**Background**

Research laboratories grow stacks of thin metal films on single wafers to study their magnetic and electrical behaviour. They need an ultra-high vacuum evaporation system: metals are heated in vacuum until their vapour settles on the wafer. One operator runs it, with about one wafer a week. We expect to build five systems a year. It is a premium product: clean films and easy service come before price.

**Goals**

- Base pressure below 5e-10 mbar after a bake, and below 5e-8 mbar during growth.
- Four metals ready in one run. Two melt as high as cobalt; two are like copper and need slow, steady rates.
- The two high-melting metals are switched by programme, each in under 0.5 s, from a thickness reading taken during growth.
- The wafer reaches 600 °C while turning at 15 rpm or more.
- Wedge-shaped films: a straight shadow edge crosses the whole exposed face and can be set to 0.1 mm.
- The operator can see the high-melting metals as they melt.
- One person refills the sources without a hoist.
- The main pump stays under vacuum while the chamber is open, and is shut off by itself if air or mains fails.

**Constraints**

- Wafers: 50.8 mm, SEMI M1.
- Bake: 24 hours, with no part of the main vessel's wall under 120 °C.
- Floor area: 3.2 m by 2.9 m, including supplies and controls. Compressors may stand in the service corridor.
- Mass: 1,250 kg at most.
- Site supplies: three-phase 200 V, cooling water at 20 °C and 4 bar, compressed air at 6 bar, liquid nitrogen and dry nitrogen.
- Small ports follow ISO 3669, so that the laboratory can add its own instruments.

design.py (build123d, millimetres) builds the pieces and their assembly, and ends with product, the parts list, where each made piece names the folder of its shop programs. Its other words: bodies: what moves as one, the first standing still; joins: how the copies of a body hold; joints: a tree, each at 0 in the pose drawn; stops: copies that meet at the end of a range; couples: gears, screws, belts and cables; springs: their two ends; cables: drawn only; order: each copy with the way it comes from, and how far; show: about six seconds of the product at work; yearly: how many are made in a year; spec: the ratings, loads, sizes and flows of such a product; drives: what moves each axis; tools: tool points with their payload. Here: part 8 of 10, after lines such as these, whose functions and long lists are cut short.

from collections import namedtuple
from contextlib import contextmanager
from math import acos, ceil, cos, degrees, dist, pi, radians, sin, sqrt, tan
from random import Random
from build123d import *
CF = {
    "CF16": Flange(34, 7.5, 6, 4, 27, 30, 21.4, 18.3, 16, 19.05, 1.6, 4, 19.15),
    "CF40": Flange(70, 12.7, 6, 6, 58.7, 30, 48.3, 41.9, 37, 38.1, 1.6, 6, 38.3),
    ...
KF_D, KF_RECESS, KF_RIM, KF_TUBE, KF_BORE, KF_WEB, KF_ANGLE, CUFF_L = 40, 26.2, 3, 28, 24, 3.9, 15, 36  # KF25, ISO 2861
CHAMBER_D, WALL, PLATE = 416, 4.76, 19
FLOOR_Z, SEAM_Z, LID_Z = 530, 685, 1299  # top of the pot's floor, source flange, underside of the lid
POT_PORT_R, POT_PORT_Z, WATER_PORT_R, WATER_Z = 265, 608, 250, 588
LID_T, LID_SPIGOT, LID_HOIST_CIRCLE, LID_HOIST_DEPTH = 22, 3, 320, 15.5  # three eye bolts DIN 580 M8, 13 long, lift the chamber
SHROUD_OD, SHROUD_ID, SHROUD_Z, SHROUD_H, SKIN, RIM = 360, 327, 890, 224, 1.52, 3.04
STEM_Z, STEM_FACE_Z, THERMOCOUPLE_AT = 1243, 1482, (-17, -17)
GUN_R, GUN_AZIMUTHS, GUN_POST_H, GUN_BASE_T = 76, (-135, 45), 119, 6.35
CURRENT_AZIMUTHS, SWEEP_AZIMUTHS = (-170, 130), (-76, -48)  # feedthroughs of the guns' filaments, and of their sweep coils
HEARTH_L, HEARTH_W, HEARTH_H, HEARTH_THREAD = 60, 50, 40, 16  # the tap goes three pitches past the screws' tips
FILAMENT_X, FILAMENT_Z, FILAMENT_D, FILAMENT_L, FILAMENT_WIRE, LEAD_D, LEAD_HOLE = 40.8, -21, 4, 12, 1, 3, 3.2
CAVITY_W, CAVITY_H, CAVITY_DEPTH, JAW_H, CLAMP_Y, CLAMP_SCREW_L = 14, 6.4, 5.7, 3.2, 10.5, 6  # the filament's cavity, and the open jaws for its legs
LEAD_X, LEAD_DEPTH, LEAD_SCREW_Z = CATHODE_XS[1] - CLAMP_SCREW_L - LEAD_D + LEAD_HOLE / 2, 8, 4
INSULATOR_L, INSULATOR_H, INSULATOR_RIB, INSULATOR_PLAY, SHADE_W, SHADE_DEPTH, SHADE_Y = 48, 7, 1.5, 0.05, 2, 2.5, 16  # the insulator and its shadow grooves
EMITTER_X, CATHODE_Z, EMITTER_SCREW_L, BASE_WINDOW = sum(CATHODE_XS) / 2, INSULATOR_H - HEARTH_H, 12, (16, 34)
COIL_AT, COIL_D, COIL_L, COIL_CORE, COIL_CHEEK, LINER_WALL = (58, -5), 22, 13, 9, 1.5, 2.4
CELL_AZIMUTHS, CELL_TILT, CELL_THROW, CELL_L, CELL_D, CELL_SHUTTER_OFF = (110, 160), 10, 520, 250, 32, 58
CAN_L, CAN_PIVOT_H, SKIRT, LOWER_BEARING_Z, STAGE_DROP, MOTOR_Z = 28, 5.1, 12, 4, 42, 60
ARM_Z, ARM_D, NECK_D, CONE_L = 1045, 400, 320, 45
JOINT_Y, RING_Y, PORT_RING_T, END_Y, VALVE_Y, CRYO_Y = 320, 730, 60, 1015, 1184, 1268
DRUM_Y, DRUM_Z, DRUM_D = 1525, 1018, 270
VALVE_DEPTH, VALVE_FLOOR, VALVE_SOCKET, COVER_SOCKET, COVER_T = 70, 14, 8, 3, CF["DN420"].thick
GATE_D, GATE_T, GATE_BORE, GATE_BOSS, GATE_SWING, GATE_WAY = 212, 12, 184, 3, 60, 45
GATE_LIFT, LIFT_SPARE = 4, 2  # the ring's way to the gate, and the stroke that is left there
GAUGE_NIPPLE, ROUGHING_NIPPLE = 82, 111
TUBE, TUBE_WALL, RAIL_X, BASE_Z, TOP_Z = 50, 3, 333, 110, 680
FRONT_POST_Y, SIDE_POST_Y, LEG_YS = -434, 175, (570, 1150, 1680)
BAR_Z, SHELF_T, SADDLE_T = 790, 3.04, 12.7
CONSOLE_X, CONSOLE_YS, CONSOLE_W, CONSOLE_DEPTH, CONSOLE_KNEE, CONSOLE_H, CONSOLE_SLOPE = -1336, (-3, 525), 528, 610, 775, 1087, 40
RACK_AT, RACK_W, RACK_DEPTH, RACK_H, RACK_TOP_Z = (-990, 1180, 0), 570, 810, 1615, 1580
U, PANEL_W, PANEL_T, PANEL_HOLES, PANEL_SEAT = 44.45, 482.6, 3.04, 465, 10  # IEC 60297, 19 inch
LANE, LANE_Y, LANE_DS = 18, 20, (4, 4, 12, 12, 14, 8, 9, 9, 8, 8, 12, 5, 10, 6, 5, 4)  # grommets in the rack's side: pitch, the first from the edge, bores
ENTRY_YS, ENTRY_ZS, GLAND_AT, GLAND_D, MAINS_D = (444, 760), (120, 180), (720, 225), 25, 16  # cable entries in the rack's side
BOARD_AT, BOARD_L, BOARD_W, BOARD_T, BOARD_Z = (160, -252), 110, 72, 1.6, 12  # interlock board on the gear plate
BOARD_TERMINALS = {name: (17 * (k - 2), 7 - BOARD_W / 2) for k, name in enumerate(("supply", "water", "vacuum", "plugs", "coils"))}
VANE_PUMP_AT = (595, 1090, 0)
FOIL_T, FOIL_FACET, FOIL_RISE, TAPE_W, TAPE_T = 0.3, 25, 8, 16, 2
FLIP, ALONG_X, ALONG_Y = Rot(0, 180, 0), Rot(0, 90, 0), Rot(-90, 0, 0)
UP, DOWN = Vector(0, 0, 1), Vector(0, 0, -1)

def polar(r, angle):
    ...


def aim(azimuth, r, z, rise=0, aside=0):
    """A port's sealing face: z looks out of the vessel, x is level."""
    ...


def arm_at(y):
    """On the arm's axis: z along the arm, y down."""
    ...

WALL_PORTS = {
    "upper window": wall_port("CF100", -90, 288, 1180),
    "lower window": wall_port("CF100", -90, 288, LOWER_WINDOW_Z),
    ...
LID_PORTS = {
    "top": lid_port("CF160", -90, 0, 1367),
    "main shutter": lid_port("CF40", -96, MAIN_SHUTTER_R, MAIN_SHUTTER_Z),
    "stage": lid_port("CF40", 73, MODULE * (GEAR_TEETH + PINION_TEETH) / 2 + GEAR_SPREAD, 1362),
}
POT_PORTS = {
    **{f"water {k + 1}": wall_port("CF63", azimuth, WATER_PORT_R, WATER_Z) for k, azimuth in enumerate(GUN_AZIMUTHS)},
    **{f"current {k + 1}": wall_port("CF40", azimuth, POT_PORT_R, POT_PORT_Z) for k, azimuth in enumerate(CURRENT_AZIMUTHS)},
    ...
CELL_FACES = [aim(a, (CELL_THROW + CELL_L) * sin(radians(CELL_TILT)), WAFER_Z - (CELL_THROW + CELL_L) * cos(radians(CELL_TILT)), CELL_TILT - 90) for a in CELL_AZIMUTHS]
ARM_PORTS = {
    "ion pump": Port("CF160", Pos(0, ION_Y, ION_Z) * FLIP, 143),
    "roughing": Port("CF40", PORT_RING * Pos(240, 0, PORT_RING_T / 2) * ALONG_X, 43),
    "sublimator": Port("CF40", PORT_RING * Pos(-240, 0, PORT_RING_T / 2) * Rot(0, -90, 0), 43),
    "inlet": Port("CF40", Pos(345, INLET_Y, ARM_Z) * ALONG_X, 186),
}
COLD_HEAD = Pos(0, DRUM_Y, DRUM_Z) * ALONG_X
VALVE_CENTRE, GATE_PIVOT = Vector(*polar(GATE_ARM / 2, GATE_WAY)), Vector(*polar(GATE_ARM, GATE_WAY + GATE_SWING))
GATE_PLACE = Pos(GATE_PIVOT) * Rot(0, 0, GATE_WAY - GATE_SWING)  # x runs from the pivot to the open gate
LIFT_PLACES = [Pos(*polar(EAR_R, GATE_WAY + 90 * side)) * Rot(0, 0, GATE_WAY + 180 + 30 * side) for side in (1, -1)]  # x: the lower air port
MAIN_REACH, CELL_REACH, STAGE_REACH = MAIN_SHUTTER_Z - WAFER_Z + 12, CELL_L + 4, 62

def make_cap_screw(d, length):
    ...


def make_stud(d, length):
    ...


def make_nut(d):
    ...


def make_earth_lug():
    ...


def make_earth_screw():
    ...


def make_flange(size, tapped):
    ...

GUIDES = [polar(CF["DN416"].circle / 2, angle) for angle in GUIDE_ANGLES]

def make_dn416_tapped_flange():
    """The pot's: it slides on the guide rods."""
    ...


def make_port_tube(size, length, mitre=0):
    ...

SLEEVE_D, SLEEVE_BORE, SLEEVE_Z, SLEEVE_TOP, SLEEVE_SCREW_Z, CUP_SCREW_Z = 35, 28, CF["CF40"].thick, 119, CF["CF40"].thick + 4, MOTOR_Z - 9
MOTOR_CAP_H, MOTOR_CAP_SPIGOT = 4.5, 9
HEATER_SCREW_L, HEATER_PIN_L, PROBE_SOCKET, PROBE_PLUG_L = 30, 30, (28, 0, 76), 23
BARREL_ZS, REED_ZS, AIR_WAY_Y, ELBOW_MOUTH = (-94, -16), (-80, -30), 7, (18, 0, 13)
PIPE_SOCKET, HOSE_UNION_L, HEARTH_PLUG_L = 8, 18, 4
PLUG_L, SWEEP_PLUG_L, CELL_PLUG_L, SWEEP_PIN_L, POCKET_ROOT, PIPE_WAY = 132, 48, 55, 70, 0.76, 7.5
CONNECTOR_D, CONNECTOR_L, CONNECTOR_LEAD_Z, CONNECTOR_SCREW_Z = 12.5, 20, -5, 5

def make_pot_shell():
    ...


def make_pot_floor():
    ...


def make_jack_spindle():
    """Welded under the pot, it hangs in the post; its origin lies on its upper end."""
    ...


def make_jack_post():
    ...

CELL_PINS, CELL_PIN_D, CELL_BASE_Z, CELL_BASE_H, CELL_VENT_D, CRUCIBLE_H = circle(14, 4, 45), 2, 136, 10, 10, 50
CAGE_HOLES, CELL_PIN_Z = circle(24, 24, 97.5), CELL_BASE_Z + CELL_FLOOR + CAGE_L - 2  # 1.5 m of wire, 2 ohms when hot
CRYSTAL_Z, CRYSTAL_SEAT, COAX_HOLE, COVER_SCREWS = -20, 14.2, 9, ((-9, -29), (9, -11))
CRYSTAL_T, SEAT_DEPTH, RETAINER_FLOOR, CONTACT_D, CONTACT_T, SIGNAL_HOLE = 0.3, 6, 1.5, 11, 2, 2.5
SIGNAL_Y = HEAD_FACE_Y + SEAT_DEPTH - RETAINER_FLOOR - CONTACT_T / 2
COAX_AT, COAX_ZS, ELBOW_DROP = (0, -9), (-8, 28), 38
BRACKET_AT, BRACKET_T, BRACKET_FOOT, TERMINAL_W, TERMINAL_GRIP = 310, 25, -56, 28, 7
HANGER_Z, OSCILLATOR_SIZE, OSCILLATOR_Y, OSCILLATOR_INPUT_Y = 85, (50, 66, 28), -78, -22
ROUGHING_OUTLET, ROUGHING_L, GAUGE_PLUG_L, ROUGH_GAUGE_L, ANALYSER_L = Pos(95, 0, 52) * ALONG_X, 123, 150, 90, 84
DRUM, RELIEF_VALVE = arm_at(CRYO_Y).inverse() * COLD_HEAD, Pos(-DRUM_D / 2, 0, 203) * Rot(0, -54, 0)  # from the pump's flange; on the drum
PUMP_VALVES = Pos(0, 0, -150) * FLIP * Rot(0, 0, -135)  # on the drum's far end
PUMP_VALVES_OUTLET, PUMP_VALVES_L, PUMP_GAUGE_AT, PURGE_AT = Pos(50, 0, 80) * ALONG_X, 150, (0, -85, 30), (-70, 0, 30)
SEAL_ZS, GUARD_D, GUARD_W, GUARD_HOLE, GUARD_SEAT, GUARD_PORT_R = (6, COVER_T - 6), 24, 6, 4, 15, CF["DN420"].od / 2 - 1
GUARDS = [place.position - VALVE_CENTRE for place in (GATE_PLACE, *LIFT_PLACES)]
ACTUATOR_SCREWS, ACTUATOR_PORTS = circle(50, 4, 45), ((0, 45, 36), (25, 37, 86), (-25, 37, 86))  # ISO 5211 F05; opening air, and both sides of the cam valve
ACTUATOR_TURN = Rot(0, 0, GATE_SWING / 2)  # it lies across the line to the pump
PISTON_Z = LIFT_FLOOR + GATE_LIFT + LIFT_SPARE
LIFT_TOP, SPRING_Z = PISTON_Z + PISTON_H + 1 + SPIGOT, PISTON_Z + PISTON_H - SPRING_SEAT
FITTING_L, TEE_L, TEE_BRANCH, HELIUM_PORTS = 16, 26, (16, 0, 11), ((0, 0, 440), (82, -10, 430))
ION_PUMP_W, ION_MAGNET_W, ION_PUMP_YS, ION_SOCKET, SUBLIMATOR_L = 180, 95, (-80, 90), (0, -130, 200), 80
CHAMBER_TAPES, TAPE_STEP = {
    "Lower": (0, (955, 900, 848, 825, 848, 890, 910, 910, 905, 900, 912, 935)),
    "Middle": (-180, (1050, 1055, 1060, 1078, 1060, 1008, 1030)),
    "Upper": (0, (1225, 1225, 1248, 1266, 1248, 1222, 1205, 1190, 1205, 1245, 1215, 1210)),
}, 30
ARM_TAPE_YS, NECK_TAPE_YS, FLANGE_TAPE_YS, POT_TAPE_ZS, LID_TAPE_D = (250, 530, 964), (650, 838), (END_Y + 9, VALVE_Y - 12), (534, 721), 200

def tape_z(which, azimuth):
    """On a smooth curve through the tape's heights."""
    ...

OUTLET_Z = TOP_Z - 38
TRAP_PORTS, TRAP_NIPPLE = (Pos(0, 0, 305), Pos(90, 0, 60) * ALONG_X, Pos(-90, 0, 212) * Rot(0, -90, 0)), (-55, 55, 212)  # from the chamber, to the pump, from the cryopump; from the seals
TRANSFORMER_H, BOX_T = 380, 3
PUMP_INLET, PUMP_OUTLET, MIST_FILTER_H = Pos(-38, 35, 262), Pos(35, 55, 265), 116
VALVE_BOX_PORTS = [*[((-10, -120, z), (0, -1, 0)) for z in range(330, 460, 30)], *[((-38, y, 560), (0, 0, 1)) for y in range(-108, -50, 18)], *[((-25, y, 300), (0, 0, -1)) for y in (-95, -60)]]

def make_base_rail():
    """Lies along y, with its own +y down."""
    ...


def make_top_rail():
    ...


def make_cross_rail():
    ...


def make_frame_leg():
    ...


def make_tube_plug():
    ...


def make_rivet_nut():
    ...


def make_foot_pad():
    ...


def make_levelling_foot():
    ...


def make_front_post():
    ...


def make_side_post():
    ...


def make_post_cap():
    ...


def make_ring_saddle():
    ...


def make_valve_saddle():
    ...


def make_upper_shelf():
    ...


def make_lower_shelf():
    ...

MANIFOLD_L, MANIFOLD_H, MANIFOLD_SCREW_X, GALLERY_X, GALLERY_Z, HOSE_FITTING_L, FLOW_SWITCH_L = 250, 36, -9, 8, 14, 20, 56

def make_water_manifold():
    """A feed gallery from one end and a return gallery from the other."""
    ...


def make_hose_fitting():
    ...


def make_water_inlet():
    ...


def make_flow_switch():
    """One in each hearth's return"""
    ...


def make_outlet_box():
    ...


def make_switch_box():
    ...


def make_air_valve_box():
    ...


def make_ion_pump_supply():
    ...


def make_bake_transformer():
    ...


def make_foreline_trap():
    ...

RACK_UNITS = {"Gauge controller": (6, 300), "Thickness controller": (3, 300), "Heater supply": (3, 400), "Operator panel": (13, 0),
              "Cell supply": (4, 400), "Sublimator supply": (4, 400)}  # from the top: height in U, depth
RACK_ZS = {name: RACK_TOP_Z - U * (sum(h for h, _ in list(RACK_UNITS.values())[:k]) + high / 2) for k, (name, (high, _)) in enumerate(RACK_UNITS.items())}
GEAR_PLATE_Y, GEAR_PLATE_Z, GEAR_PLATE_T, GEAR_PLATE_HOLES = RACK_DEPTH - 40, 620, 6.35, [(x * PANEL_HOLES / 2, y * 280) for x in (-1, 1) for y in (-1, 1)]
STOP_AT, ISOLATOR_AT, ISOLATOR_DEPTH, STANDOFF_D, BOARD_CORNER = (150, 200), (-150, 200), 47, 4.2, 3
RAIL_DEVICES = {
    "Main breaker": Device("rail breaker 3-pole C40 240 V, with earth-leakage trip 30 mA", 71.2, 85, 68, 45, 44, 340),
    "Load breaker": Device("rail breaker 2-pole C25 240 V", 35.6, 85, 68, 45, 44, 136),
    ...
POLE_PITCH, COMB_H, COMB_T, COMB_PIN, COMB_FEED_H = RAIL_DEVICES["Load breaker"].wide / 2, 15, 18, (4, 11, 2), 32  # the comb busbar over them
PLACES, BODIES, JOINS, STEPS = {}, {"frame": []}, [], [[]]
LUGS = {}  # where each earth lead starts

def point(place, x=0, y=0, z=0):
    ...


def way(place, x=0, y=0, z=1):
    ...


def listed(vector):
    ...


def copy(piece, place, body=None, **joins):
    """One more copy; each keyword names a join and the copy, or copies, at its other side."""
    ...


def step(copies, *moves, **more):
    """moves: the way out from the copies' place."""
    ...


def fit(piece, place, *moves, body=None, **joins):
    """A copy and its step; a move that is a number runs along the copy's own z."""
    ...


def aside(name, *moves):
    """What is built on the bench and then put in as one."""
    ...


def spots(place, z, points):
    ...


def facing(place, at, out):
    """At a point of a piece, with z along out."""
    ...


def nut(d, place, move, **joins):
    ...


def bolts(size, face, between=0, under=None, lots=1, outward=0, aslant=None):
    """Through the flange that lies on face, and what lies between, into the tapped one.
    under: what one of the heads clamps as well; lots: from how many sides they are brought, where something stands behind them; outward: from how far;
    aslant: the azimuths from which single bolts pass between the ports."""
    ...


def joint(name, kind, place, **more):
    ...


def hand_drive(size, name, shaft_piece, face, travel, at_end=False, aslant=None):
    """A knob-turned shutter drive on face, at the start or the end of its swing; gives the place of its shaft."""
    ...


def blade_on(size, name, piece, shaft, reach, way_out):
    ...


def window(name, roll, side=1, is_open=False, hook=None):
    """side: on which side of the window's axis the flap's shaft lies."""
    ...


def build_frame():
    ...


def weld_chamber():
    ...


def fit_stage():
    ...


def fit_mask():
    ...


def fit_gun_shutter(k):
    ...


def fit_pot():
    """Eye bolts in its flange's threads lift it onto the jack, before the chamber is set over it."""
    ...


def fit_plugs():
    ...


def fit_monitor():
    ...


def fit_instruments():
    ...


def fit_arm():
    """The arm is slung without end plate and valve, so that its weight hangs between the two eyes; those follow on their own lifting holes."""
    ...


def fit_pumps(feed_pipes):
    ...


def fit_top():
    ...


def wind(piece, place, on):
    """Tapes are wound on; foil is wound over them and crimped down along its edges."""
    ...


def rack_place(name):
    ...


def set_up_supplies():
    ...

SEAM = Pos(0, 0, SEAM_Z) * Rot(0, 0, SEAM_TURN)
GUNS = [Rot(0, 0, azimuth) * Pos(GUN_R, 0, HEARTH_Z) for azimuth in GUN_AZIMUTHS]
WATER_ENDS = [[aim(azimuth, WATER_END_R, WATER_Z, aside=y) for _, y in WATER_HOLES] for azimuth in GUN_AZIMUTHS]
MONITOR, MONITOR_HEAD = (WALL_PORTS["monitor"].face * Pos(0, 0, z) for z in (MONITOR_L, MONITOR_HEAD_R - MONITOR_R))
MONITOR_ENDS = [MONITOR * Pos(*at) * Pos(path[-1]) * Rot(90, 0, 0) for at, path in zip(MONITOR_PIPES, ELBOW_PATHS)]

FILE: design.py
GAUGE, ROUGHING = WALL_PORTS["gauge"].face * Pos(0, 0, GAUGE_NIPPLE), ARM_PORTS["roughing"].face * Pos(0, 0, ROUGHING_NIPPLE) * Rot(0, 0, 60)
PROBE = LID_PORTS["top"].face * Pos(*THERMOCOUPLE_AT, CF["CF160"].thick) * Rot(0, 0, -110)
MIST_FILTER = Pos(VANE_PUMP_AT) * PUMP_OUTLET
COVER_BACK = arm_at(VALVE_Y + COVER_T)
GATE_DRIVE, LIFTS = COVER_BACK * GATE_PLACE * ACTUATOR_TURN, [COVER_BACK * place for place in LIFT_PLACES]
GUARD_PORTS = [arm_at(VALVE_Y + COVER_T / 2) * Plane(VALVE_CENTRE + shaft.normalized() * GUARD_PORT_R, UP.cross(shaft), shaft).location for shaft in GUARDS]
GEAR_PLATE = Pos(RACK_AT) * Pos(0, GEAR_PLATE_Y, GEAR_PLATE_Z) * Rot(90, 0, 0)
BOARD, GLAND = GEAR_PLATE * Pos(*BOARD_AT, BOARD_Z), Pos(RACK_AT) * Pos(RACK_W / 2, *GLAND_AT) * ALONG_X
RACK_ENTRY = Pos(RACK_AT) * Pos(RACK_W / 2, ENTRY_YS[0] + LANE_Y, sum(ENTRY_ZS) / 2) * ALONG_X


def build_machine():
    jacks = build_frame()
    pot = fit_pot()
    with aside("chamber", UP * 900):
        shell, stub = weld_chamber()
        fit_stage()
        fit_mask()
        main = hand_drive("Large", "main shutter", "Main shutter shaft", LID_PORTS["main shutter"].face, MAIN_REACH + 20)
        blade_on("Large", "main shutter", "Main shutter blade", main, MAIN_REACH, [(-45, 20, 0), DOWN * 560])
        for k in range(2):
            fit_gun_shutter(k)
        step([copy("Guide rod", place) for place in spots(SEAM, 0, GUIDES)], DOWN * 40)
    for place in jacks:
        nut(20, place, 80)
    bolts("DN416", SEAM, lots=20, aslant={2: 35, 3: 52, 19: 25})
    fit_plugs()
    window("left window", 0)
    window("upper window", 0)
    window("lower window", 45, side=-1, hook=10)
    window("front window", 180, is_open=True)
    window("right window", -90)
    fit_instruments()
    monitor_tube = fit_monitor()
    arm_tube, well, end_plate, feed_pipes = fit_arm()
    fit_pumps(feed_pipes)
    fit_top()
    for which in ("Lower", "Upper"):
        wind(f"{which} chamber tape", Pos(), shell)
    step([copy("Middle chamber tape", Pos(), glue=shell)], in_place="wound")  # no hoop, so it is stuck down with glass-cloth adhesive tape for 260 C
    for y, tube in zip(ARM_TAPE_YS, (stub, arm_tube, well)):
        wind("Arm tape", arm_at(y - TAPE_W / 2), tube)
    for y, tube in zip(NECK_TAPE_YS, ("Front neck-1", "Rear neck-1")):
        wind("Neck tape", arm_at(y - TAPE_W / 2), tube)
    for y, rim in zip(FLANGE_TAPE_YS, (end_plate, "Valve body-1")):
        wind("Flange tape", arm_at(y - TAPE_W / 2) * Pos(VALVE_CENTRE * (rim != end_plate)), rim)
    for z, wall in zip(POT_TAPE_ZS, (pot, shell)):
        wind("Pot tape", Pos(0, 0, z), wall)
    step([copy("Lid tape", Pos(0, 0, LID_Z + LID_T), rests="Chamber lid-1")], in_place="wound")
    wind("Monitor tape", WALL_PORTS["monitor"].face * Pos(0, 0, 36), monitor_tube)
    wind("Chamber foil", Pos(), shell)
    wind("Pot foil", Pos(), pot)
    wind("Arm foil", Pos(), "Front neck-1")
    wind("Well foil", Pos(), end_plate)
    wind("Monitor foil", WALL_PORTS["monitor"].face * Pos(0, 0, 20), monitor_tube)
    set_up_supplies()


build_machine()


# ---------------------------------------------------------------- cables and hoses
CABLES = []
CORD, GREY_CORD, WHITE_CORD, RED_CORD, HOSE, EARTH = "black rubber", "#a9a79a plastic", "white plastic", "#b3202a rubber", "#2a7fd0 plastic", "#7fae3c plastic"
AIR_BAR, WATER_BAR = 6, 4
LEAD_R, LEAD_Z = 182, -62  # of the filaments' leads along the pot's wall and under the gun
COIL_POLES = (-19, 19)  # A1 and A2 of a contactor, from its middle, where its mirror contact lies
WIRE = {10: 6, 6: 5, 1.5: 3, 0.5: 2}  # square millimetres, and diameter over the insulation
CIRCUITS = ("gun 1", "gun 2", "bake", "heat", "outlets", "vane pump", "instruments")  # each has a breaker and two terminals, the first four a contactor
VALVES = ("shutter 1", "shutter 2", "roughing", "pump roughing", "purge", "gate", "ring")
SENSORS = ("shutter 1 open", "shutter 1 shut", "shutter 2 open", "shutter 2 shut", "gate open", "gate shut", "ring lifted", "pump pressure")
LOOPS, BOX_CORES = ("water", "vacuum", "plugs"), ("L+", "M", *VALVES, *SENSORS)
PAIRS = (*LOOPS, "heat vacuum", "reset", "touch panel")  # along the signal strip: two terminals for each of these, then one for each core to the valve box
GAUGE_SIGNALS, LAYER_SIGNALS = ("rough pressure", "ion pressure"), ("layer 1", "layer 2")
CLAMPS = {"Safety relay": (("A1", "13", "23", "button"), ("A2", "14", "24", "Y1", "Y2")),
          "Controller": (("L+", "M", "stop", *SENSORS, *GAUGE_SIGNALS, *LAYER_SIGNALS, "network", "thermocouple"), ("common", "guns", "bake", "heat", *VALVES))}  # upper and lower row
EARTH_WAYS = ("gun 1", "gun 2", "bake", "frame", "Heater supply", "Cell supply", "rack", "Sublimator supply", "outlets", "vane pump", "Gauge controller", "Thickness controller")  # lower clamps


def mouth(x, y, z, out):
    return facing(Pos(), (x, y, z), out)


def heading(before, at, after):
    """A line lies level where it is lowest."""
    x, y, z = (at - before).normalized() + (after - at).normalized()
    return Vector(x, y, z * (at.Z > min(before.Z, after.Z))).normalized()


def line(d, finish, start, end, *through, on="frame"):
    """From one mouth through free points, or the mouths of grommets, to another, which rides on the body named; a mouth's z looks along its line."""
    points = [mark.position if isinstance(mark, Location) else Vector(mark) for mark in (start, *through, end)]
    ways = [way(start), *[way(mark) if isinstance(mark, Location) else heading(*points[k:k + 3]) for k, mark in enumerate(through)], -way(end)]
    CABLES.append({"d": d, "finish": finish, "through": [[on if p is points[-1] else "frame", listed(p), listed(w)] for p, w in zip(points, ways)]})


def ends(piece, at, out=UP):
    return [facing(place, at, out) for place in PLACES[piece]]


def connector(piece, place):
    """Ends a line whose other side is the building's or the compressor's."""
    fit(piece, place * FLIP, UP * 100)
    return place


def lane(k, y):
    """Along the floor left of the frame, from y, and in at the rack's side."""
    grommet, x = RACK_ENTRY * Pos(0, k * LANE, 0) * FLIP, -642 + 16 * k
    entry = grommet.position
    return (x, y, 10), (x, entry.Y - 260, 10), (x - 10, entry.Y - 80, 90), grommet, entry + Vector(-74 - k * LANE, 0, 110)


def socket(name, x, front=False):
    return facing(rack_place(name), (x, -35, PANEL_T if front else -RACK_UNITS[name][1]), UP if front else DOWN)


def pole(name, k, side, x=0):
    """An upper (1) or lower (-1) terminal of a device on the gear plate, or of one way of a strip, x from its middle."""
    v = RAIL_DEVICES[name]
    device, n = divmod(k, v.ways)
    return ends(name, ((n + 0.5) * v.wide + x, side * v.high / 2, v.shoulder / 2), (0, side, 0))[device]


def marked(name, mark):
    """The terminal that bears this mark."""
    side, row = next((side, row) for side, row in zip((1, -1), CLAMPS[name]) if mark in row)
    return pole(name, 0, side, RAIL_DEVICES[name].wide * ((row.index(mark) + 0.5) / len(row) - 0.5))


def link(section, colour, a, b, out=135):
    """A single wire between two terminals, in front of the devices."""
    line(WIRE[section], colour, a, b, *[(p.X, GEAR_PLATE.position.Y - out, p.Z) for p in (point(a, z=22), point(b, z=22))])


def poles(name, k, side):
    """Where both cores of a circuit are clamped: two poles of a device, or two terminals side by side."""
    if RAIL_DEVICES[name].ways > 1:
        return [pole(name, k + n, side) for n in (0, 1)]
    return [pole(name, k, side, n * RAIL_DEVICES[name].wide / 4) for n in (-1, 1)]


def terminal_pair(k, name="Terminal strip"):
    """A sheathed cable ends under a pair of terminals, with a core in each."""
    return pole(name, k, -1, RAIL_DEVICES[name].wide / 2)


def feeder(circuit):
    return terminal_pair(2 * CIRCUITS.index(circuit))


def signal_pair(name):
    return terminal_pair(2 * PAIRS.index(name), "Signal terminal strip")


def signal_poles(name):
    return poles("Signal terminal strip", 2 * PAIRS.index(name), 1)


def earth_way(name):
    return pole("Earth terminal strip", EARTH_WAYS.index(name), -1)


def load_cable(d, finish, start, circuit, *through, load=None):
    """Three cores: the phases end on the circuit's terminals; the earth core leaves the sheath under them for a terminal of its own."""
    fork, earth = feeder(circuit) * Pos(0, 0, 55) * FLIP, earth_way(load or circuit)
    line(d, finish, start, feeder(circuit), *through, fork)
    line(WIRE[1.5] + (d > 10), EARTH, start, earth, *through, fork, (fork.position + earth.position) / 2 - Vector(0, 20, 0))

def lay_power():
    plug = connector("Mains plug", mouth(-390, 1900, 32, (-1, 0, 0)))
    fed, switched, earthed = [ends("Isolator body", (x, y, -ISOLATOR_DEPTH), DOWN)[0] for x, y in ((-5, -15), (-5, 15), (15, -15))]  # the last passes the cord's earth core on
    line(MAINS_D, CORD, plug, fed, *[GLAND * Pos(0, 0, z) * FLIP for z in (35, -15)], (-1100, 1830, 330), (-1190, 1760, 780), (-1150, 1580, 943))
    line(14, CORD, switched, pole("Main breaker", 0, 1), (-1130, 1500, 990), (-1120, 1840, 960))
    line(6, EARTH, earthed, pole("Earth terminal strip", 4, 1), (-1080, 1600, 930), (-1010, 1740, 700), (-1000, 1800, 540), (-1005, 1885, 520))
    line(6, EARTH, LUGS["operator panel"], pole("Earth terminal strip", 6, 1), (-1075, 1240, 975), (-1040, 1600, 940), (-980, 1740, 700), (-975, 1800, 540), (-983, 1885, 520))
    line(6, EARTH, LUGS["rack"], earth_way("rack"), (-985, 1868, 150), (-975, 1890, 300))
    line(5, GREY_CORD, ends("Stop button body", (0, 0, -47), DOWN)[0], marked("Safety relay", "button"), (-850, 1700, 950), (-915, 1860, 760))
    for k in range(3):  # one wire from each of its outgoing clamps to the comb
        feed = ends("Comb busbar", ((k + 0.5) * POLE_PITCH, COMB_FEED_H, 0), (0, 1, 0))[0]
        link(10, CORD, pole("Main breaker", 0, -1, (k - 1) * RAIL_DEVICES["Main breaker"].wide / 3), feed)
    breakers = [*[("Load breaker", k, 6) for k in range(3)], *[("Control breaker", k, 1.5) for k in range(4)]]
    runs = [(1.5, poles("Control breaker", 3, -1), poles("Control supply", 0, 1))]
    for k, (name, n, section) in enumerate(breakers):  # each circuit lies between two of the phases
        chain = [poles(name, n, -1), *[poles("Contactor", k, side) for side in (1, -1) if k < len(PLACES["Contactor"])], poles("Terminal strip", 2 * k, 1)]
        runs += [(section, *pair) for pair in zip(chain[::2], chain[1::2])]
    for section, starts, stops in runs:
        for a, b, colour, out in zip(starts, stops, (CORD, WHITE_CORD), (135, 142)):
            link(section, colour, a, b, out)
    for name in ("Gauge controller", "Thickness controller", "Heater supply"):
        load_cable(7, CORD, socket(name, -170), "instruments" if name.endswith("controller") else "heat", (-1150, 1730, RACK_ZS[name] - 110), (-1110, 1850, 335), load=name)
    for name in ("Cell supply", "Sublimator supply"):
        load_cable(7, CORD, socket(name, -170), "heat", (-1125, 1850, 325), load=name)
    for k, y in enumerate(CONSOLE_YS):
        route = [(-1400, y + 60, 10), (-900, y + 250, 10), *lane(3 - k, y + 600)]
        load_cable(12, CORD, mouth(CONSOLE_X - 200, y + 60, 50, (1, 0, -1)), f"gun {k + 1}", *route)
    load_cable(12, CORD, mouth(40, 970, 200, (-1, 0, 0)), "bake", (-360, 1000, 140), *lane(10, 1150))
    load_cable(8, WHITE_CORD, mouth(373, 780, OUTLET_Z - 66, DOWN), "outlets", (330, 790, 430), (0, 800, 190), (-360, 850, 135), *lane(8, 1000))
    load_cable(8, CORD, mouth(373, 850, OUTLET_Z - 78, DOWN), "vane pump", (330, 820, 400), (0, 825, 170), (-360, 900, 135), *lane(9, 1050))
    for d, finish in ((8, CORD), (WIRE[1.5], EARTH)):  # both boxes pass the earth core on, to the vane pump and to the ion pump's supply
        line(d, finish, mouth(373, 872, OUTLET_Z - 78, DOWN), facing(Pos(VANE_PUMP_AT), (-82, 200, 125), (-1, 0, 0)), (400, 950, 200), (440, 1180, 90))
        line(d, finish, mouth(373, 800, OUTLET_Z + 14, UP), mouth(300, 885, 730, (0, -1, 0)), (350, 820, 715))
    line(8, CORD, mouth(20, 960, 755, (-1, 0, 0)), ends("Ion pump body", ION_SOCKET, (0, -1, 0))[0], (-150, 850, 740), (-240, 500, 720), (-200, 300, 540), (-60, 255, 512))
    line(6, EARTH, LUGS["rear"], earth_way("frame"), (-410, 1325, 90), *lane(13, 1450))
    line(4, CORD, LUGS["hook"], LUGS["left"], (-235, -305, 850), (-290, -270, 700), (-335, -200, 330), (-333, -135, 135))
    line(6, EARTH, LUGS["gear plate"], pole("Earth terminal strip", 5, 1), point(GEAR_PLATE, 0, -119, 17))
    line(8, EARTH, LUGS["pot"], mouth(CONSOLE_X - 200, 200, 50, (1, 0, -1)), (-290, -90, 440), (-470, -40, 120), (-760, 160, 24), (-1400, 200, 10))  # beam return


def lay_stop():
    """Every coil and valve draws on the controller's common, which has its 24 V only through the safety relay's contact 13-14."""
    plus, minus = poles("Control supply", 0, -1)
    relay, controller = (lambda mark: marked("Safety relay", mark)), (lambda mark: marked("Controller", mark))
    # The relay arms only when the reset button closes the loop through the mirror contacts, so a welded contactor bars the next start.
    mirrors = [relay("Y1"), *[pole("Contactor", k, side) for k in range(4) for side in (1, -1)], *signal_poles("reset"), relay("Y2")]
    line(4, GREY_CORD, ends("Reset button", (0, 0, -47), DOWN)[0], signal_pair("reset"), (-840, 1650, 830), (-870, 1780, 480), (-900, 1870, 365))
    live = [*[(plus, end) for end in (relay("A1"), relay("13"), relay("23"), controller("L+"))], (relay("14"), controller("common")), (relay("24"), controller("stop")), *zip(mirrors[::2], mirrors[1::2])]
    back = [(minus, relay("A2")), (minus, controller("M"))]
    bake, heat = ([pole("Contactor", CIRCUITS.index(name), -1, x) for x in COIL_POLES] for name in ("bake", "heat"))
    out, home = signal_poles("heat vacuum")  # by the ion gauge's second set point
    live += [(controller("bake"), bake[0]), (controller("heat"), out), (home, heat[0]), (relay("A1"), signal_poles("touch panel")[0])]
    back += [(bake[1], minus), (heat[1], minus), (relay("A2"), signal_poles("touch panel")[1])]
    live += [(controller(core), pole("Signal terminal strip", 2 * len(PAIRS) + k, 1)) for k, core in enumerate(BOX_CORES)]
    for wires, colour in ((live, RED_CORD), (back, CORD)):
        for a, b in wires:
            link(0.5, colour, a, b, 150)


def lay_commands():
    """The touch panel commands the controller; the gauges tell it the chamber's pressure, and the thickness controller's relays when a layer begins and ends."""
    power, network = (ends("Touch panel", (x, 0, -40), DOWN)[0] for x in (-5, 5))
    line(4, GREY_CORD, power, signal_pair("touch panel"), (-960, 1650, 900), (-900, 1780, 480), (-890, 1870, 365))
    line(5, GREY_CORD, network, marked("Controller", "network"), (-930, 1650, 930), (-870, 1860, 760))
    for name, marks, first in (("Gauge controller", GAUGE_SIGNALS, 170), ("Thickness controller", LAYER_SIGNALS, 160)):
        for k, mark in enumerate(marks):  # two cores each
            line(4, GREY_CORD, socket(name, first + 20 * k), marked("Controller", mark), (-830 + 10 * k, 1700, RACK_ZS[name] - 130), (-885 + 10 * k, 1860, 780))


def lay_interlocks():
    """Two wires to each of the board's terminals, but four to the coils'."""
    pads = {name: [facing(BOARD, (x + side * 2.54, y, BOARD_T), UP) for side in (-1, 1)] for name, (x, y) in BOARD_TERMINALS.items()}
    wires = [("supply", 0, marked("Controller", "guns")), ("supply", 1, poles("Control supply", 0, -1)[1])]
    wires += [("coils", side, pole("Contactor", k, -1, COIL_POLES[side])) for k in (0, 1) for side in (0, 1)]
    wires += [(name, side, pole("Signal terminal strip", 2 * k + side, 1)) for k, name in enumerate(LOOPS) for side in (0, 1)]
    for k, (name, side, end) in enumerate(wires):
        line(1.2, RED_CORD if side == 0 else CORD, pads[name][side], end, point(pads[name][side], 0, 25, 55 + 3 * k), point(end, z=30) + Vector(0, -25 - 3 * k, 0))
    for k, name in enumerate(("vacuum", "heat vacuum")):  # two set points; each contact is shut only while the ion gauge burns and reads under it
        line(4, GREY_CORD, socket("Gauge controller", 120 + 20 * k), signal_pair(name), (-800 + 8 * k, 1700, 1250), (-790 + 8 * k, 1820, 500), (-880 + 8 * k, 1860, 360))
    first, second = ends("High voltage plug", (0, -24, 107))
    line(4, GREY_CORD, first, second, (-475, -60, 530), (-430, 150, 470), (-350, 340, 520))
    line(4, GREY_CORD, second, signal_pair("plugs"), (-335, 400, 540), (-410, 560, 180), *lane(15, 760))
    box = [mouth(RAIL_X - 12 + 8 * k, LEG_YS[1] - 120, 500, (0, -1, 0)) for k in range(4)]
    for k, start in enumerate(ends("Air cylinder body", (0, -13, sum(REED_ZS) / 2), (0, -1, 0))):  # four cores, for two reed switches
        line(4, GREY_CORD, start, box[k], (445 + 15 * k, 120 + 120 * k, 470), (440, 480, 420 + 10 * k), (410, 760, 450 + 10 * k))
    line(4, GREY_CORD, box[2], ends("Gate actuator body", (25, 0, 100))[0], (290, 990, 540), (230, 1100, 590), (90, 1350, 610), (-20, 1430, 760))
    line(5, GREY_CORD, box[3], facing(COLD_HEAD * PUMP_VALVES, PUMP_GAUGE_AT, (0, -1, 0)), (285, 975, 540), (215, 1100, 580), (0, 1450, 580), (-180, 1630, 760), (-180, 1625, 880))  # gauge and purge valve
    near, far = ends("Flow switch", (*polar(8.5, 30), 34), (*polar(1, 30), 0))
    line(4, GREY_CORD, near, far, (400, 440, 180), (400, 470, 180))  # both contacts in series
    line(4, GREY_CORD, ends("Flow switch", (*polar(8.5, 150), 34), (*polar(1, 150), 0))[1], signal_pair("water"), (100, 480, 130), (-370, 480, 135), *lane(1, 760), (-940, 1850, 320))


def lay_gun_leads(k):
    """The filament's two bare leads follow the wall, one over the other, and reach the emitter from under the base, which screens the beam from them;
    the coils' enamelled ones pass under the water pipes."""
    gun, at, start = GUNS[k], GUN_AZIMUTHS[k], CURRENT_AZIMUTHS[k]
    side = 1 if at > start else -1
    near_first = ends("Lead connector", (0, -LEAD_D, CONNECTOR_LEAD_Z), (0, 1, 0))[2 * k:2 * k + 2][::side]
    for clamp, z, past in zip(near_first, (POT_PORT_Z + 21, POT_PORT_Z + 34), (1, -1)):
        by_wall = [(*polar(LEAD_R, azimuth), z) for azimuth in range(start + 12 * side, at + (7 * past - 10) * side, 10 * side)]
        hole = facing(gun, (LEAD_X, past * side * CLAMP_Y, CATHODE_Z + LEAD_DEPTH), DOWN)
        under = [facing(gun, (x, past * side * y, LEAD_Z), (-1, 0, 0)) for x, y in ((82, 18), (LEAD_X + 16, CLAMP_Y + 2))]
        line(LEAD_D, "copper", clamp, hole, clamp * Pos(0, 0, 9), *by_wall, *under, hole * Pos(0, 0, LEAD_DEPTH + INSULATOR_H + GUN_BASE_T) * FLIP)
    start = SWEEP_AZIMUTHS[k]
    side = 1 if at > start else -1
    for x, y in CELL_PINS:  # the pins toward the gun serve its far coil, round the posts
        far, z = 1 if x * side > 0 else -1, WATER_Z - 24 + y
        tail = facing(gun, (COIL_AT[0], far * side * (HEARTH_W / 2 + WALL + COIL_CHEEK + COIL_L / 2) - side * y, COIL_AT[1] - (COIL_D - 1) / 2), DOWN)
        by_wall = [(*polar(157 + 8 * far, azimuth), z) for azimuth in range(start + 15 * side, at + (17 * far - 10) * side, 12 * side)]
        line(1, "copper", POT_PORTS[f"sweep {k + 1}"].face * Pos(x, y, -SWEEP_PIN_L) * FLIP, tail, *by_wall, tail * Pos(0, 0, 55) * FLIP)


def lay_sources():
    plugs = ends("High voltage plug", (0, 0, PLUG_L))
    line(16, RED_CORD, plugs[0], mouth(CONSOLE_X - 200, 120, 50, (1, 0, -1)), (-560, -20, 520), (-600, 300, 150), (-800, 620, 12), (-1380, 640, 30), (-1455, 400, 15), (-1450, 220, 15))
    line(16, RED_CORD, plugs[1], mouth(CONSOLE_X - 200, 680, 50, (1, 0, -1)), (-400, 460, 520), (-540, 620, 150), (-780, 680, 28), (-1380, 680, 28))
    spare = mouth(CONSOLE_X + 42, 145, 455, (0, -30, 155))
    fit("High voltage plug", spare * Pos(0, 0, -PLUG_L), (80, 0, 0), body="spare plug")
    joint("spare plug", "ball", spare, slack=True)
    coil = ((160, 540), (240, 555), (280, 485), (215, 430), (145, 495), (180, 575), (265, 565), (320, 460), (245, 370), (145, 385), (105, 475), (165, 565), (305, 510), (375, 375), (400, 180), (392, 60))
    line(14, RED_CORD, mouth(CONSOLE_X - 120, 400, 50, (1, 0, -1)), spare, *[(CONSOLE_X + 42 + 6 * min(k, 17 - k), y, z) for k, (y, z) in enumerate(coil)][::-1], on="spare plug")
    for k, azimuth in enumerate(SWEEP_AZIMUTHS):
        lay_gun_leads(k)
        port = POT_PORTS[f"sweep {k + 1}"].face
        line(6, GREY_CORD, port * Pos(0, 0, SWEEP_PLUG_L), mouth(CONSOLE_X - 200, CONSOLE_YS[k] - 40, 50, (1, 0, -1)), (*polar(345, azimuth), 540), (0, -200 + 20 * k, 135),
             (-370, -150 + 20 * k, 125), (-600, -100 + 20 * k, 6), (-1100, CONSOLE_YS[k] - 60, 6), (-1420, CONSOLE_YS[k] - 40, 6))
    for inward in (face * FLIP for face in CELL_FACES):
        for pin, tail in zip(CELL_PINS, (CAGE_HOLES[-1], CAGE_HOLES[0])):
            run = Vector(tail) - Vector(pin)
            line(CELL_PIN_D, "tantalum", facing(inward, (*pin, CELL_PIN_Z - 1), run), facing(inward, (*tail, CELL_PIN_Z - 1), -run))
        for x, y in CELL_PINS[2:]:  # the thermocouple's wires meet under the crucible
            line(0.3, "steel", inward * Pos(x, y, CELL_PIN_Z), facing(inward, (0, 0, CELL_L - CRUCIBLE_H), (x, y, -8)))
    for k, start in enumerate(ends("Cell feedthrough", (0, 0, CELL_PLUG_L))):
        line(9, GREY_CORD, start, socket("Cell supply", 60 * k), (-200, 230 + 20 * k, 200), (-370, 300 + 20 * k, 135), *lane(6 + k, 520), (-950 + 45 * k, 1690, 335))
    line(10, CORD, ends("Sublimator", (0, 0, SUBLIMATOR_L))[0], socket("Sublimator supply", 195, True), (-480, 830, 930), (-720, 1020, 420))
    heater = PLACES["Heater feedthrough"][0]
    line(5, GREY_CORD, facing(heater, (-3, 3, 60), (-1, 1, 0)), socket("Heater supply", -40, True), (-250, 300, 1380), (-750, 850, 1080))
    line(3, GREY_CORD, ends("Thermocouple plug", (0, 0, PROBE_PLUG_L))[0], socket("Heater supply", 0, True), (-50, -76, 1458), (-75, -50, 1448), (-110, 30, 1435), (-260, 320, 1350), (-720, 860, 1060))
    line(3.8, GREY_CORD, ends("Motor cap", (0, 0, 0))[0], socket("Heater supply", 40, True), LID_PORTS["stage"].face * Pos(0, 0, SLEEVE_TOP + MOTOR_CAP_H + 1), (36, 140, 1500), (10, 167, 1505), (-30, 210, 1470), (-230, 420, 1330), (-690, 870, 1070))
    motor, cable_end = PLACES["Planetary gear motor case"][0], MOTOR_Z - SLEEVE_TOP
    for side in (-1, 1):  # that cable's two cores
        line(0.6, RED_CORD if side > 0 else CORD, facing(motor, (0.8 * side, 0, cable_end), (side, 0, 2)), facing(motor, (7 * side, 0, cable_end + 2.5), (-side, 0, 0)))


def lay_instruments():
    line(14, "#77756c rubber", GAUGE * Pos(0, 0, GAUGE_PLUG_L), socket("Gauge controller", 0), (395, -415, 1060), (420, -400, 960), (475, -365, 790), (540, -320, 450), (500, -240, 110),
         (333, -170, 15), (-333, 100, 15), *lane(4, 400), (-990, 1640, 1280))
    line(8, GREY_CORD, ends("Gas analyser head", (0, 0, ANALYSER_L))[0], socket("Gauge controller", 60), (-279, -272, 1076), (-268, -252, 1020), (-290, -205, 965), (-400, 20, 720), (-520, 200, 150), *lane(5, 420), (-930, 1640, 1280))
    line(5, GREY_CORD, ends("Rough gauge head", (0, 0, ROUGH_GAUGE_L))[0], socket("Gauge controller", -60), (-390, 160, 1100), (-450, 400, 600), (-425, 620, 150), *lane(14, 800), (-1060, 1760, 520), (-1050, 1640, 1280))
    inner, outer = (MONITOR * Pos(*COAX_AT, z) for z in COAX_ZS)
    grommet, (_, high, deep) = MONITOR * Pos(*COAX_AT, HANGER_Z + RIM + 1), OSCILLATOR_SIZE
    line(2, "steel", inner * FLIP, MONITOR_HEAD * Pos(0, SIGNAL_Y, CRYSTAL_Z + CONTACT_D / 2), MONITOR_HEAD * Pos(0, SIGNAL_Y, 5) * FLIP)  # vacuum coax: its core ends on the contact
    line(3.8, CORD, outer, ends("Oscillator case", (0, OSCILLATOR_INPUT_Y, deep / 2), (0, 1, 0))[0], grommet, point(grommet, 0, -3.8, 9.2))
    line(5, CORD, ends("Oscillator case", (0, OSCILLATOR_Y - high / 2, deep / 2), (0, -1, 0))[0], socket("Thickness controller", 120),
         (700, 80, 900), (520, 500, 480), (400, 770, 190), (250, 815, 125), (0, 825, 125), (-360, 940, 135), *lane(11, 1200), (-940, 1770, 520), (-870, 1680, 1150))
    line(9, GREY_CORD, LUGS["monitor"], LUGS["right"], (635, -60, 1015), (600, -60, 855), (555, -60, 660), (450, -60, 200))


def lay_bake():
    posts = [mouth(60 + 20 * k, y, BASE_Z + SHELF_T + TRANSFORMER_H, UP) for y, count in ((860, 7), (890, 8)) for k in range(count)]
    over_rail = [[(150 + 12 * k, 520, 760), (140 + 10 * k, 680, 660), (100 + 15 * k, 800, 570)] for k in range(7)]
    skin = CHAMBER_D / 2 + TAPE_T
    lower, middle, upper = [aim(a, skin, tape_z(which, a)) for a, which in zip((45, -178, 12), CHAMBER_TAPES)]
    line(4, WHITE_CORD, lower, posts[0], (200, 230, 820), *over_rail[0])
    line(9, WHITE_CORD, upper, posts[6], (250, 110, 1075), (266, 112, 1005), (350, 110, 985), (400, 130, 955), (390, 150, 885), (360, 260, 820), *over_rail[6])
    line(4, WHITE_CORD, aim(68, skin, POT_TAPE_ZS[0] + TAPE_W / 2), posts[1], (200, 330, 520), (215, 520, 540), (150, 780, 560))
    down_left = (-160, 655, 720), (-135, 700, 610), (-40, 800, 570)
    line(4, WHITE_CORD, aim(117, skin, POT_TAPE_ZS[1] + TAPE_W - 3), posts[7], (-135, 300, 760), *down_left)
    line(4, WHITE_CORD, aim(170, LID_TAPE_D / 2 + TAPE_W, LID_Z + LID_T + TAPE_T), posts[8], (-215, 60, 1335), (-270, 300, 1150), (-250, 520, 880), *down_left)
    line(4, WHITE_CORD, middle, posts[14], (-255, 40, 990), (-260, 300, 860), (-215, 520, 820), *down_left)
    line(4, WHITE_CORD, ends("Ion pump body", (40, ION_PUMP_YS[1], 200), (0, 1, 0))[0], posts[9], (0, 780, 560))
    rims = [*ends("Neck tape", (*polar(NECK_D / 2 + TAPE_T, 140), TAPE_W / 2), (*polar(1, 140), 0)), *ends("Flange tape", (*polar(CF["DN400"].od / 2 + TAPE_T, 150), TAPE_W / 2), (*polar(1, 150), 0))]
    routes = down_left, ((-170, 825, 760), (-60, 830, 590)), ((-215, 1085, 760), (-100, 1080, 600), (100, 920, 570)), ((-175, 1120, 760), (-80, 1080, 590), (120, 920, 580))
    for rim, post, route in zip(rims, posts[10:], routes):
        line(4, WHITE_CORD, rim, post, *route)
    for k, (y, corner) in enumerate(zip(ARM_TAPE_YS, ([(240, 300, 830), *over_rail[2]], over_rail[3][1:], [(180, 840, 790), (160, 820, 620)]))):
        line(4, WHITE_CORD, facing(arm_at(y), (*polar(ARM_D / 2 + TAPE_T, 40), 0), (*polar(1, 40), 0)), posts[2 + k], *corner)
    line(2, "steel", aim(-78, CHAMBER_D / 2, 1226), ends("Tape terminal", (TERMINAL_W / 2, 0, 22), (1, 0, 0))[0],  # wall thermocouple, beside the upper tape
         *[(*polar(224, a), z) for a, z in ((-73, 1217), (-66, 1203), (-52, 1183), (-34, 1166), (-14, 1144))], (400, -50, 1120))
    line(4, "#3f8f4f plastic", ends("Tape terminal", (-8, 0, TERMINAL_W))[0], marked("Controller", "thermocouple"),  # its extension lead
         (520, 40, 900), (480, 190, 800), (430, 330, 560), (280, 505, 200), (-370, 505, 135), *lane(0, 800), (-800, 1780, 600), (-815, 1870, 740))
    block_in, block_out = ends("Tape terminal", (TERMINAL_W / 2, 0, 14), (1, 0, 0))[0], ends("Tape terminal", (8, 0, TERMINAL_W))[0]
    line(3, WHITE_CORD, facing(WALL_PORTS["monitor"].face, (0, -21, 280), (0, -1, 0)), block_in, point(block_in, z=25) + UP * 5)
    line(4, WHITE_CORD, block_out, posts[5], (530, 30, 930), (420, 300, 800), *over_rail[5])


def lay_fluids():
    unions, (gun_1, gun_2, monitor, monitor_back) = ends("Hose union", (0, 0, HOSE_UNION_L)), ends("Hose fitting", (0, 0, HOSE_FITTING_L))
    gun_2_back, gun_1_back = ends("Flow switch", (0, 0, FLOW_SWITCH_L))
    line(8, HOSE, unions[0], gun_1, (-315, -335, 545), (-355, -380, 420), (-300, -340, 230), (-40, -170, 150), (220, 120, 240), (315, 250, 280))
    line(8, HOSE, unions[1], gun_1_back, (-325, -300, 545), (-355, -335, 425), (-290, -300, 250), (-30, -140, 175), (210, 220, 240), (300, 400, 305))
    line(8, HOSE, unions[2], gun_2, (345, 300, 500))
    line(8, HOSE, unions[3], gun_2_back, (325, 375, 490))
    line(8, HOSE, unions[4], monitor, (823, -66, 1070), (765, 0, 955), (645, 80, 795), (555, 140, 655), (465, 200, 485), (375, 305, 300))
    line(8, HOSE, unions[5], monitor_back, (835, -30, 945), (790, 10, 845), (685, 90, 710), (560, 180, 545), (400, 350, 330))
    ports = [facing(PLACES["Air valve box"][0], Vector(at) + Vector(out) * 10, out) for at, out in VALVE_BOX_PORTS]
    *elbows, last_guard = ends("Air elbow", ELBOW_MOUTH, (1, 0, 0))
    line(6, HOSE, elbows[0], ports[0], (410, -70, 750), (430, 0, 520), (470, 300, 270), (420, 750, 290))
    line(6, HOSE, elbows[1], ports[1], (500, -90, 750), (490, 0, 520), (490, 320, 290), (425, 750, 320))
    line(6, HOSE, elbows[2], ports[2], (405, 95, 750), (415, 100, 665), (450, 100, 530), (480, 330, 330), (420, 750, 350))
    line(6, HOSE, elbows[3], ports[3], (505, 125, 750), (535, 170, 675), (545, 170, 535), (510, 380, 370), (425, 750, 380))
    line(6, CORD, ROUGHING * Pos(0, 0, ROUGHING_L), ports[4], (530, 770, 950), (470, 850, 700), (400, 930, 480))
    (lift_run, press_run, *guard_runs), (lift_branch, press_branch, *guard_branches) = ends("Air tee", (0, 0, TEE_L)), ends("Air tee", TEE_BRANCH, (1, 0, 0))
    lift, press = ends("Air fitting", (0, 0, FITTING_L))
    round_neck = lambda *marks: [point(COVER_BACK, *polar(r, GATE_WAY + angle), z) for r, angle, z in marks]
    line(6, HOSE, lift_run, lift, *round_neck((135, 145, 16), (135, 180, 22), (135, 215, 16)))
    line(6, HOSE, press_branch, press, *round_neck((165, 135, 105), (165, 180, 140), (165, 225, 165)))
    opening, cam_in, cam_out = [ends("Gate actuator body", at, (0, 1, 0))[0] for at in ACTUATOR_PORTS]
    line(6, HOSE, ports[5], opening, (235, 1075, 610), (40, 1230, 610))
    line(6, HOSE, ports[6], cam_in, (235, 1093, 610), (60, 1270, 610))
    line(6, HOSE, cam_out, lift_branch, (-150, 1354, 760), (-230, 1330, 860), (-200, 1290, 975))
    line(6, HOSE, ports[7], facing(COLD_HEAD * PUMP_VALVES, (0, 0, PUMP_VALVES_L), UP), (260, 1125, 610), (150, 1250, 600), (-200, 1420, 660), (-370, 1470, 880), (-375, 1510, 975))
    line(6, HOSE, ports[8], press_run, (260, 1140, 610), (150, 1280, 610), (-20, 1420, 660), (-120, 1400, 840))
    round_rim = lambda *marks: [point(arm_at(VALVE_Y + COVER_T / 2) * Pos(VALVE_CENTRE), *polar(r, angle)) for r, angle in marks]
    line(6, WHITE_CORD, guard_branches[1], last_guard, *round_rim((262, 195), (260, 225), (259, 255)))
    line(6, WHITE_CORD, guard_branches[0], guard_runs[1], *round_rim((300, 147), (350, 158)))
    line(6, WHITE_CORD, guard_runs[0], ends("Foreline trap", TRAP_NIPPLE, (-1, 1, 0))[0], (-175, 1215, 680), (-130, 1150, 480), (-20, 850, 345), (90, 805, 325))
    line(8, HOSE, ports[10], connector("Line coupling", mouth(100, 1800, 15, (0, -1, 0))), (315, 1110, 220), (230, 1200, 150), (110, 1560, 20))
    line(10, GREY_CORD, ports[9], pole("Signal terminal strip", 2 * len(PAIRS) + len(BOX_CORES) // 2, -1),  # its 17 cores fan out to their terminals
         (320, 1085, 190), (250, 1116, 125), (-280, 1100, 130), (-370, 1100, 125), *lane(12, 1280))
    valve, trap_in, trap_out, pump, cryopump, trap_side = ends("Hose cuff", (0, 0, CUFF_L))
    line(26, WHITE_CORD, cryopump, trap_side, (-230, 1310, 700), (-220, 1130, 440), (-170, 860, 335), (-30, 715, 325))
    line(26, WHITE_CORD, valve, trap_in, (360, 640, 815), (255, 660, 670))
    line(30, "#7d6242 rubber", pump, trap_out, (565, 1065, 407), (585, 950, 423), (620, 820, 355), (617, 740, 275), (520, 700, 178))
    line(13, GREY_CORD, MIST_FILTER * Pos(0, 0, MIST_FILTER_H), connector("Line coupling", mouth(-200, 1800, 15, (0, -1, 0))), (615, 1150, 540), (540, 1150, 715), (460, 1150, 815), (405, 1130, 885), (375, 1115, 1010),
         (315, 1105, 1115), (170, 1130, 1225), (-20, 1212, 1215), (-200, 1260, 1000), (-230, 1400, 300), (-205, 1590, 30))
    line(6, WHITE_CORD, facing(COLD_HEAD * PUMP_VALVES, PURGE_AT, (-1, 0, 0)), connector("Line coupling", mouth(-100, 1800, 15, (0, -1, 0))), (-180, 1650, 1080), (-170, 1690, 950), (-130, 1600, 560), (-100, 1590, 90))
    line(10, WHITE_CORD, COLD_HEAD * RELIEF_VALVE, mouth(550, DRUM_Y, 1810, (-1, 0, -4)), (285, DRUM_Y, 1220), (355, DRUM_Y, 1305), (425, DRUM_Y, 1420), (478, DRUM_Y, 1550))
    supply, back = (COLD_HEAD * Pos(port) for port in HELIUM_PORTS)
    line(24, "#8d8f8c steel", supply, connector("Line coupling", mouth(440, 1820, 15, (0, -1, 0))), (600, 1525, 975), (705, 1525, 850), (710, 1525, 540), (630, 1560, 280), (540, 1610, 130))
    line(24, "#8d8f8c steel", back, connector("Line coupling", mouth(400, 1820, 15, (0, -1, 0))), (610, 1500, 860), (675, 1495, 685), (650, 1500, 440), (530, 1570, 190))
    line(16, CORD, facing(COLD_HEAD, (0, 47, 320), (0, 1, 0)), connector("Line coupling", mouth(480, 1820, 15, (0, -1, 0))), (270, 1660, 1000), (120, 1700, 860), (130, 1735, 640), (350, 1740, 560), (400, 1660, 520), (445, 1600, 355), (420, 1590, 170),
         (385, 1520, 130), (360, 1450, 350), (385, 1570, 500), (425, 1645, 335), (420, 1660, 110))


def flow(of, bar, clear, start, end, **valve):
    return {"of": of, "bar": bar, "in": listed(start), "out": listed(end), "bore": clear, **valve}


def flows():
    """Water through hearths and monitor; air from each fitting to its side of a piston; gas through the gate."""
    for feed, back in (*WATER_ENDS, MONITOR_ENDS):
        yield flow("water", WATER_BAR, 4, point(feed, z=10), point(back, z=10))
    rooms = [point(cylinder, 0, -AIR_WAY_Y, z) for cylinder in PLACES["Air cylinder body"] for z in (BARREL_ZS[1] + 1, BARREL_ZS[0] - 1)]
    for elbow, room in zip(ends("Air elbow", ELBOW_MOUTH, (1, 0, 0)), rooms):
        yield flow("air", AIR_BAR, 1.5, point(elbow, z=-3), room)
    for fitting, room in zip(PLACES["Air fitting"], (point(LIFTS[1], -18, 0, PISTON_Z - 3), point(LIFTS[1], z=SPRING_Z + 5))):
        yield flow("air", AIR_BAR, 2, point(fitting, z=13), room)
    yield flow("gas", 1, 150, point(arm_at(END_Y + 30)), point(arm_at(CRYO_Y)), open={"gate": 0, "gate lift": 0}, shut={"gate": -GATE_SWING, "gate lift": GATE_LIFT})


lay_power()
lay_stop()
lay_commands()
lay_interlocks()
lay_sources()
lay_instruments()
lay_bake()
lay_fluids()


def placed(name, piece):
    return [place * piece for place in PLACES[name]]


if __name__ == "__main__":
    assembly = Compound(children=[
        *placed("Base rail", make_base_rail()),  # Base rail
        *placed("Cross rail", make_cross_rail()),  # Cross rail
        *placed("Foot pad", make_foot_pad()),  # Foot pad
        *placed("Jack post", make_jack_post()),  # Jack post
        *placed("Lower shelf", make_lower_shelf()),  # Lower shelf
        *placed("Frame leg", make_frame_leg()),  # Frame leg
        *placed("Top rail", make_top_rail()),  # Top rail
        *placed("Upper shelf", make_upper_shelf()),  # Upper shelf
        *placed("Ring saddle", make_ring_saddle()),  # Ring saddle
        *placed("Valve saddle", make_valve_saddle()),  # Valve saddle
        *placed("Front post", make_front_post()),  # Front post
        *placed("Post cap", make_post_cap()),  # Post cap
        *placed("Side post", make_side_post()),  # Side post
        *placed("Nut M6", make_nut(6)),  # Nut M6
        *placed("Levelling foot", make_levelling_foot()),  # Levelling foot
        *placed("Nut M12", make_nut(12)),  # Nut M12
        *placed("Earth lug", make_earth_lug()),  # Earth lug
        *placed("Earth screw", make_earth_screw()),  # Earth screw
        *placed("Tube plug", make_tube_plug()),  # Tube plug
        *placed("Stud M20x160", make_stud(20, 160)),  # Stud M20x160
        *placed("Nut M20", make_nut(20)),  # Nut M20
        *placed("Bake transformer", make_bake_transformer()),  # Bake transformer
        *placed("Foreline trap", make_foreline_trap()),  # Foreline trap
        *placed("Ion pump supply", make_ion_pump_supply()),  # Ion pump supply

        *placed("Rivet nut", make_rivet_nut()),  # Rivet nut
        *placed("Outlet box", make_outlet_box()),  # Outlet box
        *placed("Cap screw M4x14", make_cap_screw(4, 14)),  # Cap screw M4x14
        *placed("Switch box", make_switch_box()),  # Switch box
        *placed("Air valve box", make_air_valve_box()),  # Air valve box
        *placed("Water manifold", make_water_manifold()),  # Water manifold
        *placed("Cap screw M4x55", make_cap_screw(4, 55)),  # Cap screw M4x55
        *placed("Hose fitting", make_hose_fitting()),  # Hose fitting
        *placed("Flow switch", make_flow_switch()),  # Flow switch
        *placed("Water inlet", make_water_inlet()),  # Water inlet
        *placed("Pot shell", make_pot_shell()),  # Pot shell
        *placed("Pot floor", make_pot_floor()),  # Pot floor
        *placed("DN416 tapped flange", make_dn416_tapped_flange()),  # DN416 tapped flange
        *placed("Jack spindle", make_jack_spindle()),  # Jack spindle
        *placed("CF63 tube 41 long", make_port_tube("CF63", 41)),  # CF63 tube 41 long
        *placed("CF63 tapped flange", make_flange("CF63", tapped=True)),  # CF63 tapped flange
        *placed("CF40 tube 57 long", make_port_tube("CF40", 57)),  # CF40 tube 57 long
        *placed("CF40 tapped flange", make_flange("CF40", tapped=True)),  # CF40 tapped flange
